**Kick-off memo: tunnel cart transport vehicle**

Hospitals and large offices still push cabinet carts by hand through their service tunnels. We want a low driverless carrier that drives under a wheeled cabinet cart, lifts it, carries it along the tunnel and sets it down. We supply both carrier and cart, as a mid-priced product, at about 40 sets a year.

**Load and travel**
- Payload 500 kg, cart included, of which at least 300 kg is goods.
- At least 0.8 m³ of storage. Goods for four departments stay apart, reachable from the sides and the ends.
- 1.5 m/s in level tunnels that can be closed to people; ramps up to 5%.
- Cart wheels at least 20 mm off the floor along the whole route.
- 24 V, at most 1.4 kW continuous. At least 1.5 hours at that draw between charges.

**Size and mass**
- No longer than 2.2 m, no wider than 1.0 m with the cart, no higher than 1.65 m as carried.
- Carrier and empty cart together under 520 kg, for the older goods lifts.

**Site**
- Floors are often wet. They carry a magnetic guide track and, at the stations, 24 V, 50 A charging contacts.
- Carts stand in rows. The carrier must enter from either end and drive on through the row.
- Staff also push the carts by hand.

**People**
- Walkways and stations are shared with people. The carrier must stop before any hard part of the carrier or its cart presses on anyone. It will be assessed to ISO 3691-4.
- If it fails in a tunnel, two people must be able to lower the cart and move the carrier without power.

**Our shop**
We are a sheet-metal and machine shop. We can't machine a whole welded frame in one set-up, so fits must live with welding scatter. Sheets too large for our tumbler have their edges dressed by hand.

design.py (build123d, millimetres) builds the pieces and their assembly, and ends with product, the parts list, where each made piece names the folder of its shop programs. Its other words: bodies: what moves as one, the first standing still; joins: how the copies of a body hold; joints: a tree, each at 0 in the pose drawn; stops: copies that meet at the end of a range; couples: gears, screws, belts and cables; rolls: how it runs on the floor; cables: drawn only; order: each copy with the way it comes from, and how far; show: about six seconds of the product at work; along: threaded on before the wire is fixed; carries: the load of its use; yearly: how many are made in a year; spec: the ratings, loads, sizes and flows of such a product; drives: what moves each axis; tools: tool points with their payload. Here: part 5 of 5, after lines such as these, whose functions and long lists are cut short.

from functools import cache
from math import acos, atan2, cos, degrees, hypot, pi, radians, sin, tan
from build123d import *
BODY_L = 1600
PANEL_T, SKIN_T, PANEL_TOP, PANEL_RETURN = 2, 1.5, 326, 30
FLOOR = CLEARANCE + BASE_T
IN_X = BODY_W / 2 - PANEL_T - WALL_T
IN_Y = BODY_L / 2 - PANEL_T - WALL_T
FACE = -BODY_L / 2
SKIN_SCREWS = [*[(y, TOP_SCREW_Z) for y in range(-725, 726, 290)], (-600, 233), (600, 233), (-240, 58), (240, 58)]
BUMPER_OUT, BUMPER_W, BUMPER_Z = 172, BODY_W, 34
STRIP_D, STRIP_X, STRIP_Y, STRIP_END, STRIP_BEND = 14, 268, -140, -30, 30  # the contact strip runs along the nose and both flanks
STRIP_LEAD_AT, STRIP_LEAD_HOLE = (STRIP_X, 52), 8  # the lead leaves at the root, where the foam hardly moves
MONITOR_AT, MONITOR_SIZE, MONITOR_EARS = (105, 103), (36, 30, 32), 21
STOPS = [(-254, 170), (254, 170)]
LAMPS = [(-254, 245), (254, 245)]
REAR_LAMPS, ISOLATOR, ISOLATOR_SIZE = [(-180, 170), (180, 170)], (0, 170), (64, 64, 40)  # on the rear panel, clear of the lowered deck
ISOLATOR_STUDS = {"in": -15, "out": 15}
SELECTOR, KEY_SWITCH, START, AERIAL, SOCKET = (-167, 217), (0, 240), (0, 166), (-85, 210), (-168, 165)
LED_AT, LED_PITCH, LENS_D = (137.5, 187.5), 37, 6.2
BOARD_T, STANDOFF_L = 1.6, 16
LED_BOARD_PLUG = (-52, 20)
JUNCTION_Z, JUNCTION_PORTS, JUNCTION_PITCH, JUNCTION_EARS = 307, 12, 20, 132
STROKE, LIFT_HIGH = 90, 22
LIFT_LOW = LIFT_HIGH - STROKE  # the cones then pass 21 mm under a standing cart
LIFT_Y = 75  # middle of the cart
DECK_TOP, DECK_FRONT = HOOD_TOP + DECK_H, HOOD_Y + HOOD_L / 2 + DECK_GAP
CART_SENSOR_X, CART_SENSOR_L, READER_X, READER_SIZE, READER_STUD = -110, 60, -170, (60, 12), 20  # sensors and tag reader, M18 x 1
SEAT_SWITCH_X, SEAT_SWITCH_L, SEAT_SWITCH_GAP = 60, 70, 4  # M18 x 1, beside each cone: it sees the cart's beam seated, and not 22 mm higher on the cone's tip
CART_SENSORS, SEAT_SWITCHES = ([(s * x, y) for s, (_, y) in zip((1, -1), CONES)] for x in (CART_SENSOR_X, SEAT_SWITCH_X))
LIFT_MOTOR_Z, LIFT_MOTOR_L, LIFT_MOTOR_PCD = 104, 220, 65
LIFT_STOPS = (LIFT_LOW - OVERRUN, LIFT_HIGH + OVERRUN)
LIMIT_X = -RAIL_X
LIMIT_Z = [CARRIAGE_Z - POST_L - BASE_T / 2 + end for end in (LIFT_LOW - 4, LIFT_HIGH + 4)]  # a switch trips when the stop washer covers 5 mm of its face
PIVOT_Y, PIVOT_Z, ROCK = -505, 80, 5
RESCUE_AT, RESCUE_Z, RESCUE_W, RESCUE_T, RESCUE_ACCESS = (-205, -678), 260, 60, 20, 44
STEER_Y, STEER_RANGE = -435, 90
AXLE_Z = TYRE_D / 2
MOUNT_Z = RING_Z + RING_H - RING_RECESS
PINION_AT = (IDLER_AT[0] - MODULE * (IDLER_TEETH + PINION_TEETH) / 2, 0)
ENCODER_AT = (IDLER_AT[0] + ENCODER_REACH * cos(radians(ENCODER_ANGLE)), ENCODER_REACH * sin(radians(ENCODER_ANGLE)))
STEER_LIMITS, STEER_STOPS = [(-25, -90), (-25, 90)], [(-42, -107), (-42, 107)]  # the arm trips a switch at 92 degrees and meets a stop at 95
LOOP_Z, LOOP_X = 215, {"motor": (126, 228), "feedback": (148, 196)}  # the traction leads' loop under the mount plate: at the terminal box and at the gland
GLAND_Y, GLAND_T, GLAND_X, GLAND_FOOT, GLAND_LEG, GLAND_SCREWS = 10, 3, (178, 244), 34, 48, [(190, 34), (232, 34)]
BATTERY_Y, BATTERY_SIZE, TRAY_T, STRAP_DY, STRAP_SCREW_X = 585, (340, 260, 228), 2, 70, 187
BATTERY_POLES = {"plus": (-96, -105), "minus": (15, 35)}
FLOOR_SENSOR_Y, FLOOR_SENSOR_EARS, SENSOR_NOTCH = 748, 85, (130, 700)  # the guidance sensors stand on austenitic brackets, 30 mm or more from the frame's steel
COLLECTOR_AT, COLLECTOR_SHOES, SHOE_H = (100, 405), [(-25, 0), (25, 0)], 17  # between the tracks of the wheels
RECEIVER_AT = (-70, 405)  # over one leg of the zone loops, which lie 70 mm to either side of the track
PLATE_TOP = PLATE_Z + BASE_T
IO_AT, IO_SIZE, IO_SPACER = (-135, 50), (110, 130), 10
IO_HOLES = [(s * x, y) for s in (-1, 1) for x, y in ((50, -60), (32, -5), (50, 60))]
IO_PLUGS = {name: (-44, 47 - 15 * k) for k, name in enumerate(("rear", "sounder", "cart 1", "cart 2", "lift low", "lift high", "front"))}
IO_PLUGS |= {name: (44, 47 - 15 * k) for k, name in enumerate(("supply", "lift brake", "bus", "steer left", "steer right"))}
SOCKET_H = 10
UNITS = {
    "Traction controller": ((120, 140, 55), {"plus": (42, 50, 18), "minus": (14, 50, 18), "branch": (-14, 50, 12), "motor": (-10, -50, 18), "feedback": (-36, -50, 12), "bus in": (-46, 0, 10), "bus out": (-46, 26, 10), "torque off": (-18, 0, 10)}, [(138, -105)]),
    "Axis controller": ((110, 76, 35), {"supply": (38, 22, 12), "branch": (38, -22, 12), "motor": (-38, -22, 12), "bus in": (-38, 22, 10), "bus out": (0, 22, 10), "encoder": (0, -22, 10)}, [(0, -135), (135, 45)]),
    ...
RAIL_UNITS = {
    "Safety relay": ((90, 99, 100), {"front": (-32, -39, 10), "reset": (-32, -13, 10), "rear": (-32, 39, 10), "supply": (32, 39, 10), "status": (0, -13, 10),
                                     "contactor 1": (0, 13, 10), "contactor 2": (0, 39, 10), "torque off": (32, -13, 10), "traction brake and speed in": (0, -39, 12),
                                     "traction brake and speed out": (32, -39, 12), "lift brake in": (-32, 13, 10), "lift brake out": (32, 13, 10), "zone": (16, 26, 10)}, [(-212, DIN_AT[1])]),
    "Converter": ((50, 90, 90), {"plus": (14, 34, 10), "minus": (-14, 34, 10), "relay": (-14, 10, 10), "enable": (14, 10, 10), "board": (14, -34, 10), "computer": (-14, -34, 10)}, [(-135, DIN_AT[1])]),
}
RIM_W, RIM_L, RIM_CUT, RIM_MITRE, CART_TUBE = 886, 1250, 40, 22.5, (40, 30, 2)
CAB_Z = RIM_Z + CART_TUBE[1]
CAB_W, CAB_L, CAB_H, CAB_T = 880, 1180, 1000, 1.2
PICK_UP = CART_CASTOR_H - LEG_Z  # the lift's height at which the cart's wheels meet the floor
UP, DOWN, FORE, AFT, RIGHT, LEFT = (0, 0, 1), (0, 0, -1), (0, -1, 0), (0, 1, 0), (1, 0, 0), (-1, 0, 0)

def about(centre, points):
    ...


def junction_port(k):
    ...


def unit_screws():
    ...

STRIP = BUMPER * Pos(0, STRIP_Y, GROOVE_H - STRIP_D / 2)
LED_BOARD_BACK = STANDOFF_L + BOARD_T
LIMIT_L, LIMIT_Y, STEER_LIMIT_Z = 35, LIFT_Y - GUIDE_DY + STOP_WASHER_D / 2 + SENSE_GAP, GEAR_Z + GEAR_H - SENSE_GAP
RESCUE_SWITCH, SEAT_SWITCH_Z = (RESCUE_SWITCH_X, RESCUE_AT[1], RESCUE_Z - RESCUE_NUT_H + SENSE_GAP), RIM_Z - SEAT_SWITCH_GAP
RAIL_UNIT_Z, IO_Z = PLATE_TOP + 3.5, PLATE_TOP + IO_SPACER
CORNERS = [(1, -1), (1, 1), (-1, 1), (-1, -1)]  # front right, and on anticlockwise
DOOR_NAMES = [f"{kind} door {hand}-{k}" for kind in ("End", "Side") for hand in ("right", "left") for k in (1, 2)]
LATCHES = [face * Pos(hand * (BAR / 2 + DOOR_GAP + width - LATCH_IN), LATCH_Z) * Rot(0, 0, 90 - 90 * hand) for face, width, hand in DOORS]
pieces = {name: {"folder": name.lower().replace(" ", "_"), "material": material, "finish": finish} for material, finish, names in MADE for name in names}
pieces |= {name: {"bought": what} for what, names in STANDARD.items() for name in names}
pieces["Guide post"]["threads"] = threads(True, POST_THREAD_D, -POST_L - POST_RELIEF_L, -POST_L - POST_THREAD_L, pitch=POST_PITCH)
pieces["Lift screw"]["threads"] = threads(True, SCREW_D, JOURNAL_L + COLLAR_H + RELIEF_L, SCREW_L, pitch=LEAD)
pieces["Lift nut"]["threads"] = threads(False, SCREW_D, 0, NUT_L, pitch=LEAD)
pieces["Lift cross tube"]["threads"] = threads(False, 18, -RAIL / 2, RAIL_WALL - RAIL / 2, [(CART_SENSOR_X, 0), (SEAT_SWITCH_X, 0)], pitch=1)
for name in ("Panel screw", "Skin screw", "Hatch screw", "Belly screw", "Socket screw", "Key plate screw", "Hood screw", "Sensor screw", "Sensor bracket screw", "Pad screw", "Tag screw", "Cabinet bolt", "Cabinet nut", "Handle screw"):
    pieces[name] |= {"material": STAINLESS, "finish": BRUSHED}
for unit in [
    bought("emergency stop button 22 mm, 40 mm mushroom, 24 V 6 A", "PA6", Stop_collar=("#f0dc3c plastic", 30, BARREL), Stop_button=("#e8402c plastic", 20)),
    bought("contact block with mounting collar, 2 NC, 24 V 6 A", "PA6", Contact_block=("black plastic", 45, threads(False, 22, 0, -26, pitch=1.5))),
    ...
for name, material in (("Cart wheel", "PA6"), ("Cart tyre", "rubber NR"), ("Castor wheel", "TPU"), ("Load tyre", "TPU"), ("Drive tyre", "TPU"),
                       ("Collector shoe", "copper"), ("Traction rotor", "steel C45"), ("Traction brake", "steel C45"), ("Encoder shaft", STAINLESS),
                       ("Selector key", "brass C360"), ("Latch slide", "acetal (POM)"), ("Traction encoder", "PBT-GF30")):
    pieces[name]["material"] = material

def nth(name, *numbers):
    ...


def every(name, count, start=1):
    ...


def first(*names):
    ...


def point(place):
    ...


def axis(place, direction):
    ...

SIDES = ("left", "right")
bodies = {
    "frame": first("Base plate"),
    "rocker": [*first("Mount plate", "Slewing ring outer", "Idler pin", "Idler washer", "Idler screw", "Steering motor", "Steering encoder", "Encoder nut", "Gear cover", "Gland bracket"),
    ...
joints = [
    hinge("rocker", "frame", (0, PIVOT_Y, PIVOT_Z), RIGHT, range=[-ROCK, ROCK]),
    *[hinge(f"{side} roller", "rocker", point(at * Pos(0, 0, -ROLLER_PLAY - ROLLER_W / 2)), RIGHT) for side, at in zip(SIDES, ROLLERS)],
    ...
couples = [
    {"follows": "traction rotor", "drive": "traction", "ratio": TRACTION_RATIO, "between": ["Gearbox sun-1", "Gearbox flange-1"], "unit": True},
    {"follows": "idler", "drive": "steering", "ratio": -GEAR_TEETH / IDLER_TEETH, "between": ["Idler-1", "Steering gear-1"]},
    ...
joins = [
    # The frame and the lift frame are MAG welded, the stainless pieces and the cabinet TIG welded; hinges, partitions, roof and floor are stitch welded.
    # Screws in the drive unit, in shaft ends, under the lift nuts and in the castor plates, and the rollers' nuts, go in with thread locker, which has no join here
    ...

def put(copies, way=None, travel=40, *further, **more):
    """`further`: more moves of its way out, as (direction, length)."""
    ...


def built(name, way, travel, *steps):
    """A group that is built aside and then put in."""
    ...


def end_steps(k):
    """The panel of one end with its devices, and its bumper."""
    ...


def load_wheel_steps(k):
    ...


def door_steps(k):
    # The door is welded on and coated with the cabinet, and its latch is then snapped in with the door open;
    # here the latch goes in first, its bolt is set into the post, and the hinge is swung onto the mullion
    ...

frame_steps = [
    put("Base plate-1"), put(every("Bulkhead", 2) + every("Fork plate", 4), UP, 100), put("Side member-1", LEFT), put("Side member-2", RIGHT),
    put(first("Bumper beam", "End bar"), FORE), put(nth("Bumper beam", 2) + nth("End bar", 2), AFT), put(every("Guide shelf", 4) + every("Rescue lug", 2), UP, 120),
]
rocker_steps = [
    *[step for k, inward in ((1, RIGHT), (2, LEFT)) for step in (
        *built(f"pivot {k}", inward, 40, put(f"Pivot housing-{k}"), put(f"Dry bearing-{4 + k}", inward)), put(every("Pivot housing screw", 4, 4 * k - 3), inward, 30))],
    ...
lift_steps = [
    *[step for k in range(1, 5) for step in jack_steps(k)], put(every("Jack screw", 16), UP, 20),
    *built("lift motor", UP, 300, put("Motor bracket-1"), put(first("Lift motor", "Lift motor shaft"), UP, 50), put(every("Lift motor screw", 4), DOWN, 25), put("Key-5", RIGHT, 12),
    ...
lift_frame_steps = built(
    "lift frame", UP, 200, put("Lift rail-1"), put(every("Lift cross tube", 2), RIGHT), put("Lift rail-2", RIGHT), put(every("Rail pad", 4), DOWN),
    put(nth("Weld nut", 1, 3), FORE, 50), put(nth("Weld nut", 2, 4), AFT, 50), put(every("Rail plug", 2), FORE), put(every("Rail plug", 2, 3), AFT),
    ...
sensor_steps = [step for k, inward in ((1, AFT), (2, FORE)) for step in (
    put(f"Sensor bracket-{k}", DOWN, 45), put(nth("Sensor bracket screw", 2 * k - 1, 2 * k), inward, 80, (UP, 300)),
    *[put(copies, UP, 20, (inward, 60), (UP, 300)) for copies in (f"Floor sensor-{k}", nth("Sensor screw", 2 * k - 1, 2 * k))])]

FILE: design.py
electric_steps = [
    put(["Collector-1", *every("Collector shoe", 2)], UP, 320), put("Zone receiver-1", UP, 320), put(every("Collector screw", 2) + every("Receiver screw", 2), UP, 20), put(every("Rubber mount", 4), UP),
    *built("electronics", UP, 300, put("Electronics plate-1"), put([f"{name}-{k}" for name, (_, _, places) in UNITS.items() for k in range(1, len(places) + 1)] + first("Hat rail"), UP),
           put(every("Unit screw", len(unit_screws())) + every("Hat rail screw", 2), UP), put(first("Safety relay", "Converter"), UP), put(every("Board spacer", len(IO_HOLES)), UP), put("IO board-1", UP), put(every("Board screw", len(IO_HOLES)), UP)),
    put(every("Plate screw", 4), UP, 20), put("Battery-1", UP, 320), put(every("Battery strap", 2), UP, 320), put(every("Strap screw", 4), UP, 20),
]
cart_steps = built(
    "cart", UP, 400, put("Rim end-1"), put(every("Lifting rail", 2), UP), put("Rim end-2", AFT), put(every("Socket beam", 2), UP), put(every("Outrigger", 8), UP), put(every("Rim side", 2), UP), put(every("Rim corner", 4), UP),
    *[step for k, (_, j) in enumerate(CORNERS, 1) for step in built(f"leg {k}", DOWN, 40, put(f"Leg-{k}"), put(f"Leg cap-{k}", UP), put(f"Foot plate-{k}", DOWN), put(f"Fender-{k}", (0, j, 0)))],
    *built("cabinet", UP, 40, put("Cabinet floor-1"), put(every("Corner post", 4), UP), put(every("End sill", 2), UP, CAB_H), put(every("Side sill", 2), UP, CAB_H), put(every("Mullion", 4), UP, CAB_H),
           put(every("End head", 2), UP), put(every("Side head", 2), UP), put("Long partition-1", UP, CAB_H), put(every("Short partition", 2), UP, CAB_H), put("Roof-1", UP),
           *[put(f"Door stop-{k}", axis(at, LEFT), 20, (axis(at, UP), 60)) for k, at in enumerate(LATCHES, 1)]),
    put(nth("Cabinet bolt", 1, 3), UP, 150, (FORE, 400)), put(nth("Cabinet bolt", 2, 4), UP, 150, (AFT, 400)), put(every("Cabinet nut", 4), DOWN),
    put(nth("Handle", 1, 2), FORE), put(nth("Handle", 3, 4), AFT), put(every("Handle screw", 4), AFT, 50, (DOWN, 100), (FORE, 200)), put(every("Handle screw", 4, 5), FORE, 50, (DOWN, 100), (AFT, 200)),
    *[step for k in range(1, 9) for step in door_steps(k)],
    *[put([f"{name}-{k}" for name in ("Cart castor plate", "Cart castor lock", "Cart castor fork", "Cart wheel", "Cart tyre")], DOWN) for k in range(1, 5)], put(every("Cart castor screw", 16), DOWN, 20),
    put(every("Cart tag", 4), DOWN), put(every("Tag screw", 4), DOWN), put(every("Leg plug", 4), FORE, 15), put(every("Leg plug", 4, 5), AFT, 15), put("Sill plug-1", RIGHT, 15), put("Sill plug-2", LEFT, 15))
order = [
    *frame_steps, *end_steps(1), *end_steps(2), *sensor_steps, put("Battery tray-1", UP, 320), *load_wheel_steps(1), *load_wheel_steps(2),
    *lift_steps, *rocker_steps, *electric_steps, *lift_frame_steps,
    # The posts hold their housings in line while these are screwed down; the nut tubes are tightened last, where the lift screws have put them
    put(every("Housing screw", 16), UP, 150), put(every("Rail washer", 4), UP, 80), put(every("Rail screw", 4), UP, 80),
    put("Belly plate-1", DOWN, 20), put(every("Belly screw", 4), DOWN, 15),
    put("Hatch skin-1", LEFT), put("Side skin-1", RIGHT), put(every("Skin screw", len(SKIN_SCREWS)), LEFT, 20), put(every("Skin screw", len(SKIN_SCREWS), len(SKIN_SCREWS) + 1), RIGHT, 20),
    put("Service hatch-1", LEFT, 20), put(every("Hatch screw", 4), LEFT, 20), put("Skin plug-1", RIGHT, 15),
    put("Hood carrier-1", RIGHT, 20, (UP, 120)), put("Hood carrier-2", LEFT, 20, (UP, 120)), put(every("Carrier screw", 2), RIGHT, 150, (UP, 120)), put(every("Carrier screw", 2, 3), LEFT, 150, (UP, 120)),
    *built("hood", UP, 130, put("Hood-1"), put(every("Hood pin", 2), DOWN, 100), put("Notice plate-1", UP), *[put(f"Corner guard-{k}", (*CORNERS[k - 1], 0)) for k in (1, 4)]),
    put("Hood washer-1", UP), put("Hood screw-1", UP),
    *built("deck", UP, 160, put("Deck-1"), put("Tag reader-1", UP), put("Sensor nut-5", DOWN, 120), *[put(f"Corner guard-{k}", (*CORNERS[k - 1], 0)) for k in (2, 3)]),
    put(every("Deck pad", 4), UP), put(every("Pad screw", 4), UP), *cart_steps,
]


# ================================================================ Cables

def lead(d, finish, *route):
    """A cable along straight runs with round bends. A corner is (x, y, z) on the frame, or (x, y, z, body)."""
    corners = [Vector(*c[:3]) for c in route]
    ways = [(b - a).normalized() for a, b in zip(corners, corners[1:])]
    through = [(route[0], corners[0], ways[0])]
    for k in range(1, len(route) - 1):
        room = min((corners[k] - corners[n]).length * (1 if n in (0, len(route) - 1) else 0.5) for n in (k - 1, k + 1))
        back = min(3.4 * d * tan(radians(ways[k - 1].get_angle(ways[k])) / 2), room - 0.25)
        through += [(route[k], corners[k] - ways[k - 1] * back, ways[k - 1]), (route[k], corners[k] + ways[k] * back, ways[k])]
    through.append((route[-1], corners[-1], ways[-1]))
    return {"d": d, "finish": finish, "through": [[c[3] if len(c) > 3 else "frame", [round(v, 2) for v in p], [round(v, 4) for v in way]] for c, p, way in through]}


def plug(name, socket, k=1):
    """The mouth of a socket of a cased unit."""
    size, sockets, places = (UNITS | RAIL_UNITS)[name]
    return (*about(places[k - 1], [sockets[socket][:2]])[0], (PLATE_TOP if name in UNITS else RAIL_UNIT_Z) + size[2] + SOCKET_H)


def io_plug(name):
    return (*about(IO_AT, [IO_PLUGS[name]])[0], IO_Z + BOARD_T)


def rise(start, z):
    return [start, (*start[:2], z, *start[3:])]


def drop(z, end):
    return rise(end, z)[::-1]


def arch(d, finish, start, end, z, *via):
    return lead(d, finish, *rise(start, z), *[(x, y, z) for x, y in via], *drop(z, end))


def port(k, end=1):
    """The mouth of a socket of the front (1) or rear (-1) distribution box."""
    return (end * junction_port(k), end * (20 + SOCKET_H - IN_Y), JUNCTION_Z)


def device_lead(at, depth, k, reach, end=1):
    """From the back of a panel device to the distribution box, `reach` behind the face."""
    x, y = end * at[0], end * (FACE + reach)
    return lead(4, GREY, (x, end * (FACE + depth), at[1]), (x, y, at[1]), (port(k, end)[0], y, JUNCTION_Z), port(k, end))


def stop_lead(at, k, reach, end=1):
    """From the top of an emergency stop's contact block to the distribution box."""
    x, y, top = end * at[0], end * (FACE + 36), at[1] + 20
    return lead(4, GREY, (x, y, top), (x, y, top + 16), (port(k, end)[0], end * (FACE + reach), JUNCTION_Z - 32), (port(k, end)[0], end * (FACE + reach), JUNCTION_Z), port(k, end))


def strip_leads(k, reach, end):
    """From the contact strip to its monitor, and on to the distribution box."""
    (x, z), (w, h, _), y = MONITOR_AT, MONITOR_SIZE, 20 - IN_Y
    plug_end, top = point(STRIP * Pos(STRIP_X, STRIP_END - STRIP_Y)), z + h / 2
    turned = lambda *route: [(end * a, end * b, c) for a, b, c in route]
    return [lead(4, SAFE, *turned(plug_end, (STRIP_X, FACE - 20, STRIP_LEAD_AT[1]), (STRIP_X, y, STRIP_LEAD_AT[1]), (STRIP_X, y, z + 8), (x + w / 2, y, z + 8))),
            lead(4, SAFE, *turned((x, y, top), (x, y, top + 16), (x, FACE + reach, top + 30), (junction_port(k), FACE + reach, JUNCTION_Z)), port(k, end))]


def on_drive(body, x, y, z):
    return (x, STEER_Y + y, z, body)


def traction_lead(d, finish, name, x, *via):
    """From the terminal box in a free U under the mount plate to its gland, and on through the bulkhead."""
    inner, outer = LOOP_X[name]
    depth = -LOOP_DEPTH - (outer - inner) / 2
    return lead(d, finish, *rise(on_drive("steering", inner, 0, AXLE_Z + 76), LOOP_Z), on_drive("rocker", inner, depth, LOOP_Z),
                on_drive("rocker", outer, depth, LOOP_Z), on_drive("rocker", outer, GLAND_Y + 45, LOOP_Z), (x, STEER_Y + 165, LOOP_Z), *via)


def lane(side, level, *places):
    """Corners in a cable lane along the left side member."""
    return [(side, y, LANE_Z[level]) for y in places]


def relay(socket):
    return plug("Safety relay", socket)


def beside(point, dx, dy=0):
    """A second ring lug on a stud."""
    return (point[0] + dx, point[1] + dy, point[2])


PLUS, MINUS, POWER, GREY, BUS, SAFE = "red rubber", "black rubber", "#e07818 rubber", "grey rubber", "#6a3d9a rubber", "yellow rubber"
POLES = {name: (x, BATTERY_Y + y, FLOOR + TRAY_T + BATTERY_SIZE[2] + SOCKET_H) for name, (x, y) in BATTERY_POLES.items()}
STUDS = {name: (-ISOLATOR[0] - x, BODY_L / 2 - PANEL_T - ISOLATOR_SIZE[2] / 2, ISOLATOR[1] + ISOLATOR_SIZE[1] / 2 + SOCKET_H) for name, x in ISOLATOR_STUDS.items()}
LANE_OUT, LANE_IN, LANE_Z, LOOP_DEPTH = 6 - IN_X, 15 - IN_X, (202, 213, 224, 235), 170
CROSS_Y = -724  # the panel's leads cross to their lanes in front of the rescue jack
SENSOR_TOP, FLOOR_UNIT_TOP, MOTOR_BOX_X, MOTOR_BOX_Z = FLOOR + 26 + SOCKET_H, FLOOR + 24 + SOCKET_H, 56, LIFT_MOTOR_Z + 140
LIMIT_BACK, STEER_LIMIT_END, CART_SENSOR_END, SEAT_SWITCH_END = LIMIT_Y + LIMIT_L, STEER_LIMIT_Z - LIMIT_L, DECK_TOP - 1 - CART_SENSOR_L, SEAT_SWITCH_Z - SEAT_SWITCH_L

# Supply rails
#   Battery 24 V, 100 Ah, 125 A fuse, 16 mm2 -> contactor 1 -> contactor 2 -> drive rail; all returns meet at the return bar and go back through the isolator on the rear panel.
#   Contactor 1 closes first and charges the controllers through the precharge resistor (2.4 A); contactor 2 then bridges it.
#   Drive rail 24 V, 122 A peak: traction controller (49 A, 122 A peak), and on from it through a 30 A fuse in 2 x 4 mm2 to the lift (13 A, 26 A peak) and steering (5 A, 11 A peak)
#   controllers, which take no peak while the vehicle speeds up.
#   Charge rail 24 V, 50 A, 60 A fuse, 10 mm2: from the floor collector, whose diode keeps its shoes dead.
#   Logic rail 24 V, 5 A, 10 A fuse, isolated converter, switched on by the main key: computer, safety relay with its sensors, IO board. The IO board makes 5 V for its controller and the indicator board.
# Loads and inputs
#   Traction motor: traction controller, 3 x 8 mm2 in a 12 mm lead. Its brake (1 A), Hall sensors and encoder: 7 mm lead to the safety relay, and on to the same controller.
#   Both leads cross the steering axis in a U under the mount plate.
#   Steering motor: axis controller 1, 7 mm lead; absolute encoder: the same, 4 mm lead; two limit switches: IO board.
#   Lift motor and its encoder: axis controller 2; its brake (0.5 A): IO board, through the safety relay; two limit switches, two cart sensors and the sounder: IO board.
#   Lamps, start, selector and indicator board: distribution boxes, and their trunks to the IO board.
#   Floor sensors, tag reader, aerial and two seat switches: computer. CAN bus: pendant socket -> computer -> steering -> traction -> lift controller; serial lines: computer -> IO board, and safety relay.
#   The pendant sends drive, steering and lift commands on the bus; its supply, its plugged-in signal and its enabling button go through the distribution box.
#   The vehicle centres under a cart on the edges of its beams, which the cart sensors see. With the deck up it doesn't travel unless both seat switches see their beams down on the cones;
#   if one doesn't, it sets the cart down again and calls for help.
# Stop circuit
#   Four emergency stops, two strip monitors, the rescue switch, the selector's key and the pendant's enabling button: two channels through the distribution boxes and the yellow leads
#   to the safety relay. The key chooses automatic, off or pendant, and frees no speed.
#   Each monitor keeps a current through its whole strip and the resistor at its far end: a pressed strip, a short, a cut strip and a pulled lead all open both its contacts.
#   The relay compares the Hall sensors with the encoder, and takes its limit from the zone receiver, which has a yellow lead of its own:
#     no tone, a fault or unequal channels (ramps, stations, and all track without a loop): 0.17 m/s
#     first tone (level walkways): 0.28 m/s
#     second tone (level, closed tunnels; the loop is fed through the gates' locks and ends 5 m short of each gate): 1.6 m/s, from which it stops in 1.7 m at worst
#   A trip opens both contactors, takes the traction controller's torque off, and breaks both brake coils with the relay's own contacts, whatever the controllers do.
#   It stays tripped, and tells the computer why, until the start switch is pressed and let go with both contactors' mirror contacts closed.
# Fixed runs are tied to the frame every 200 mm; the ties and the plugs' bodies are left out
cables = [
    lead(9, PLUS, *rise(POLES["plus"], 312), (POLES["plus"][0], 410, 312), (POLES["plus"][0], 410, 215), *drop(215, plug("Fuse block", "in"))),
    lead(9, MINUS, *rise(STUDS["in"], 245), (STUDS["in"][0], 725, 312), *drop(312, POLES["minus"])),
    lead(9, MINUS, *rise(STUDS["out"], 245), (STUDS["out"][0], 725, 300), (STUDS["out"][0], 410, 300), (STUDS["out"][0], 410, 215), *drop(215, plug("Return bar", "battery"))),
    arch(9, PLUS, plug("Fuse block", "out"), plug("Contactor", "in"), 205),
    arch(9, PLUS, plug("Contactor", "out"), plug("Contactor", "in", 2), 212),
    arch(9, PLUS, plug("Contactor", "out", 2), plug("Traction controller", "plus"), 222),
    arch(9, MINUS, plug("Return bar", "drives"), plug("Traction controller", "minus"), 238, (60, 215), (152, 110)),
    arch(3, PLUS, beside(plug("Contactor", "out"), 0, 7), plug("Precharge resistor", "in"), 190),
    arch(3, PLUS, plug("Precharge resistor", "out"), beside(plug("Contactor", "out", 2), 0, 7), 192, (229, 215)),
    arch(7, POWER, plug("Traction controller", "branch"), plug("Branch fuse", "in"), 188, (135, -15)),
    arch(7, POWER, plug("Branch fuse", "out"), plug("Axis controller", "supply", 2), 170),
    arch(7, POWER, plug("Axis controller", "branch", 2), plug("Axis controller", "supply"), 205),
    arch(7, PLUS, (*about(COLLECTOR_AT, COLLECTOR_SHOES)[1], FLOOR_UNIT_TOP), plug("Fuse block", "charge"), 196, (125, 334), (-80, 334)),
    arch(7, MINUS, (*about(COLLECTOR_AT, COLLECTOR_SHOES)[0], FLOOR_UNIT_TOP), plug("Return bar", "charge"), 184),
    arch(4, PLUS, plug("Fuse block", "logic"), plug("Converter", "plus"), 212),
    arch(4, MINUS, plug("Return bar", "logic"), plug("Converter", "minus"), 220, (-149, 250)),
    arch(4, GREY, plug("Converter", "relay"), relay("supply"), 226),
    arch(5, GREY, plug("Converter", "board"), io_plug("supply"), 215),
    arch(5, GREY, plug("Converter", "computer"), plug("Computer", "supply"), 226),
    arch(5, BUS, plug("Computer", "bus"), plug("Axis controller", "bus in"), 172),
    arch(5, BUS, plug("Axis controller", "bus out"), plug("Traction controller", "bus in"), 180, (38, -90)),
    arch(5, BUS, plug("Traction controller", "bus out"), plug("Axis controller", "bus in", 2), 178, (72, -5), (72, 45)),
    arch(5, BUS, plug("Computer", "board"), io_plug("bus"), 172, (-122, 45)),
    arch(4, GREY, plug("Sounder", "lead"), io_plug("sounder"), 160),
    # Stop circuit
    arch(4, SAFE, relay("contactor 1"), plug("Contactor", "coil and mirror contact"), 250),
    arch(4, SAFE, relay("contactor 2"), plug("Contactor", "coil and mirror contact", 2), 258),
    arch(4, SAFE, relay("torque off"), plug("Traction controller", "torque off"), 262, (-120, 40)),
    arch(5, BUS, relay("status"), plug("Computer", "safety"), 256, (-196, 60)),
    arch(7, SAFE, relay("traction brake and speed out"), plug("Traction controller", "feedback"), 239),
    arch(5, SAFE, (*RECEIVER_AT, FLOOR_UNIT_TOP), relay("zone"), 234, (-165, 300)),
    lead(4, SAFE, *rise((*RESCUE_SWITCH[:2], RESCUE_SWITCH[2] + LIMIT_L), JUNCTION_Z + 14), (port(6)[0], RESCUE_AT[1], JUNCTION_Z + 14), (port(6)[0], FACE + 70, JUNCTION_Z), port(6)),
    arch(4, SAFE, io_plug("lift brake"), relay("lift brake in"), 270),
    lead(4, SAFE, *rise(relay("lift brake out"), 242), (-50, 135, 242), (45, 135, 242), (45, LIFT_Y + 22, 242)),
    # Lift
    lead(7, POWER, *rise(plug("Axis controller", "motor", 2), MOTOR_BOX_Z - 10), (97, LIFT_Y + 8, MOTOR_BOX_Z - 10), (MOTOR_BOX_X, LIFT_Y + 8, MOTOR_BOX_Z - 10)),
    lead(5, GREY, *rise(plug("Axis controller", "encoder", 2), MOTOR_BOX_Z + 12), (105, LIFT_Y - 8, MOTOR_BOX_Z + 12), (MOTOR_BOX_X, LIFT_Y - 8, MOTOR_BOX_Z + 12)),
    lead(4, GREY, (LIMIT_X, LIMIT_BACK, LIMIT_Z[0]), (LIMIT_X, LIMIT_BACK + 14, LIMIT_Z[0]), (LIMIT_X + 32, LIMIT_BACK + 8, 182), (-165, LIMIT_BACK + 8, 182), (-165, -20, 182), *drop(182, io_plug("lift low"))),
    lead(4, GREY, (LIMIT_X, LIMIT_BACK, LIMIT_Z[1]), (LIMIT_X, LIMIT_BACK + 13, LIMIT_Z[1]), (-165, LIMIT_BACK + 10, LIMIT_Z[1]), (-165, -20, 205), *drop(205, io_plug("lift high"))),
    lead(4, GREY, *rise((*CART_SENSORS[0], CART_SENSOR_END, "lift"), 325), (CART_SENSOR_X, -100, 325, "lift"), (-130, -10, 290), *drop(284, io_plug("cart 2"))),
    lead(4, GREY, *rise((*CART_SENSORS[1], CART_SENSOR_END, "lift"), 325), (-CART_SENSOR_X, 250, 325, "lift"), (-50, 135, 292), *drop(292, io_plug("cart 1"))),
    lead(4, GREY, *rise((*SEAT_SWITCHES[0], SEAT_SWITCH_END, "lift"), 325), (SEAT_SWITCH_X, -100, 325, "lift"), (-50, -100, 280), *drop(268, plug("Computer", "seat 1"))),
    lead(4, GREY, *rise((*SEAT_SWITCHES[1], SEAT_SWITCH_END, "lift"), 325), (-SEAT_SWITCH_X, 250, 325, "lift"), (-76, 135, 280), (-76, -20, 270), *drop(268, plug("Computer", "seat 2"))),
    lead(5, GREY, *rise((READER_X, LIFT_Y, DECK_TOP - READER_STUD, "lift"), 366), (-90, LIFT_Y, 366, "lift"), (-60, -30, 300), *drop(276, plug("Computer", "reader"))),
    # Drive unit
    traction_lead(12, POWER, "motor", 128, *drop(LOOP_Z, plug("Traction controller", "motor"))),
    traction_lead(7, SAFE, "feedback", 100, (80, -190, LOOP_Z), (-20, -70, 248), *drop(246, relay("traction brake and speed in"))),
    lead(4, GREY, *[on_drive("steering", *p) for p in ((160, 0, 166), (198, 0, 166), (198, 0, AXLE_Z + 42))]),
    lead(4, GREY, *[on_drive("steering", *p) for p in ((160, 14, 170), (213, 14, 170), (213, 14, AXLE_Z + 24.2))]),
    lead(7, POWER, *rise(plug("Axis controller", "motor"), 204), (-110, -225, 204), (-180, -320, 190), *drop(190, on_drive("rocker", PINION_AT[0] - 46, 0, MOUNT_Z - 140))),
    lead(4, GREY, *rise(on_drive("rocker", *ENCODER_AT, MOUNT_Z - 35), 190), (-125, -290, 186), (-70, -228, 188), *drop(188, plug("Axis controller", "encoder"))),
    lead(4, GREY, *rise(on_drive("rocker", *STEER_LIMITS[1], STEER_LIMIT_END), 228), (-62, -300, 216), (-62, -230, 214), (-62, 0, 214), *drop(214, io_plug("steer right"))),
    lead(4, GREY, *rise(on_drive("rocker", *STEER_LIMITS[0], STEER_LIMIT_END), 228), *[on_drive("rocker", x, y, 228) for x, y in ((-95, -60), (-115, 0), (-105, 60))],
         (-76, -230, 220), (-76, -20, 220), *drop(220, io_plug("steer left"))),
    # Ends
    lead(7, GREY, port(0), (port(0)[0], -738, JUNCTION_Z), (LANE_OUT, -752, 282), *lane(LANE_OUT, 1, -752, io_plug("front")[1]), *drop(192, io_plug("front"))),
    lead(5, SAFE, port(1), (port(1)[0], -718, JUNCTION_Z), (LANE_OUT, -720, 280), *lane(LANE_OUT, 3, -720, relay("front")[1]), *drop(LANE_Z[3], relay("front"))),
    lead(4, SAFE, (START[0] - 5, FACE + 22.5, START[1]), (START[0] - 5, CROSS_Y - 10, START[1]), (-50, CROSS_Y - 10, LANE_Z[2]), *lane(LANE_OUT, 2, CROSS_Y - 10, relay("reset")[1]), *drop(LANE_Z[2], relay("reset"))),
    lead(7, GREY, port(11, -1), (port(11, -1)[0], 705, JUNCTION_Z), (-190, 705, 280), *lane(LANE_OUT, 1, 650, io_plug("rear")[1]), *drop(190, io_plug("rear"))),
    lead(5, SAFE, port(10, -1), (port(10, -1)[0], 688, JUNCTION_Z), (-190, 688, 278), *lane(LANE_OUT, 3, 625, relay("rear")[1]), *drop(LANE_Z[3], relay("rear"))),
    lead(4, GREY, (KEY_SWITCH[0], FACE + 22.5, KEY_SWITCH[1]), (KEY_SWITCH[0], CROSS_Y, KEY_SWITCH[1]), *lane(LANE_IN, 3, CROSS_Y, 112), (-135, 112, 232), *drop(232, plug("Converter", "enable"))),

    lead(4, MINUS, (AERIAL[0], FACE + 16, AERIAL[1]), (AERIAL[0], CROSS_Y, AERIAL[1]), *lane(LANE_IN, 1, CROSS_Y, -105), *drop(195, plug("Computer", "aerial"))),
    lead(5, BUS, (SOCKET[0] - 14, FACE + 18.5, SOCKET[1]), (SOCKET[0] - 14, FACE + 42, SOCKET[1]), (-205, FACE + 52, 198), (-245, CROSS_Y + 4, 198), (-250, -690, LANE_Z[2]), *lane(LANE_IN, 2, -650, -91), *drop(LANE_Z[2], plug("Computer", "pendant"))),
    lead(5, GREY, *rise((0, 8 - FLOOR_SENSOR_Y, SENSOR_TOP), 125), (-120, CROSS_Y, 180), (LANE_IN, CROSS_Y, 188), *lane(LANE_IN, 0, -680, -79), *drop(175, plug("Computer", "front sensor"))),
    lead(5, GREY, *rise((0, FLOOR_SENSOR_Y - 8, SENSOR_TOP), 125), (-60, 728, 150), (-200, 728, 195), *lane(LANE_OUT, 0, 690, -53), *drop(175, plug("Computer", "rear sensor"))),
    stop_lead(STOPS[0], 2, 64), stop_lead(STOPS[1], 11, 64), stop_lead(STOPS[0], 2, 62, -1), stop_lead(STOPS[1], 9, 62, -1),
    *[device_lead(*row) for row in ((LAMPS[0], 24, 3, 72), (SOCKET, 18.5, 4, 50), (SELECTOR, 22.5, 5, 82), ((START[0] + 5, START[1]), 22.5, 7, 88),
                                    (about(LED_AT, [LED_BOARD_PLUG])[0], LED_BOARD_BACK, 8, 58), (LAMPS[1], 24, 10, 72))],
    *[device_lead(*row, end=-1) for row in ((REAR_LAMPS[0], 24, 3, 54), (REAR_LAMPS[1], 24, 8, 54))],
    *strip_leads(9, 80, 1), *strip_leads(7, 68, -1),
]

product = {
    "name": "Underride cart carrier with cabinet cart",
    "yearly": 40,
    "pieces": pieces,
    "bodies": bodies,
    "joins": joins,
    "joints": joints,
    "couples": couples,
    "stops": [*[{"joint": "rocker", "at": s * ROCK, "between": ["Rocker cheek-1", "Base plate-1"]} for s in (-1, 1)],
              {"joint": "rescue", "at": 0, "between": ["Rescue nut-1", "Rescue beam-1"]},
              {"joint": "lift", "at": LIFT_STOPS[0], "between": ["Rail pad-1", "Guide housing-1"]},
              {"joint": "lift", "at": LIFT_STOPS[1], "between": ["Stop washer-1", "Guide housing-1"]},
              *[{"joint": f"door {k}", "at": 0, "between": [name, f"Door stop-{k}"]} for k, name in enumerate(DOOR_NAMES, 1)]],
    "drives": [
        # 2.39 Nm x 28 x 0.9, against 54 Nm for 850 kg on a 5% slope; 4000 rpm / 28 on a 200 mm tyre is 1.5 m/s, which only the loop of a closed tunnel frees.
        # Among people it must stop within the 97 mm that the bumper's foam gives. The worst case is a wet floor (friction 0.3) with all the goods at the rear, and 2.2 kN on the braked wheel.
        # Level walkways, 0.25 m/s, trip at 0.28: 12 mm to work the strip, 28 mm in 0.1 s and 45 mm at 0.87 m/s2 down a 1% fall are 85 mm.
        # Everywhere else, 0.15 m/s, trip at 0.17: 12 mm, 19 mm in 0.1 s, in which it gains 0.03 m/s, and 43 mm at 0.48 m/s2 down 5% are 74 mm.
        # Bends are taken at 0.3 m/s2 at most (7.5 m of radius at 1.5 m/s), about half of what begins to lean it with all the goods in one front compartment.
        {"joint": "traction", "by": ["Traction stator-1", "Traction rotor-1"], "rated": 60, "peak": 150, "speed": 857, "brake": True},
        # 0.32 Nm x 75 x 4 x 0.63
        {"joint": "steering", "by": ["Steering motor-1", "Steering motor shaft-1"], "rated": 60, "peak": 120, "speed": 60, "brake": False},
        # 0.8 Nm x 20 x 0.85 x 19 / 17 into screws of 4 mm lead that are 33% efficient, and so lock themselves
        {"joint": "lift", "by": ["Lift motor-1", "Lift motor shaft-1"], "rated": 7800, "peak": 13000, "speed": 9, "brake": True},
    ],
    "tools": [{"on": "Deck-1", "at": [0, LIFT_Y, DECK_TOP], "payload_kg": 500}],
    "rolls": {"along": list(FORE), "driven_by": "traction",
              "wheels": [["traction", "Drive tyre-1"], *[[f"{side} {kind}", f"{piece}-{k}"] for kind, piece in (("load wheel", "Load tyre"), ("castor wheel", "Castor wheel")) for k, side in enumerate(SIDES, 1)]]},
    "carries": [{"on": every("Deck pad", 4), "newtons": 4900}],
    "cables": cables,
    "order": order,
    "show": [
        {"move": {"traction": 400}, "seconds": 1.5},
        {"move": {"steering": 90}, "seconds": 0.8},
        {"move": {"steering": 0}, "seconds": 0.8},
        {"move": {"lift": PICK_UP}, "seconds": 0.6},
        {"move": {"lift": LIFT_LOW, "cart": PICK_UP - LIFT_LOW}, "seconds": 0.7},
        {"move": {"lift": PICK_UP, "cart": 0}, "seconds": 0.7},
        {"move": {"lift": LIFT_HIGH}, "seconds": 0.9},
        {"move": {"lift": 0, "traction": 0}, "seconds": 1.5},
    ],
    "spec": {"grams": 470000, "size": [RIM_W, BODY_L + 2 * BUMPER_OUT, CAB_Z + CAB_H], "volts": 24, "watts": 1400},
}
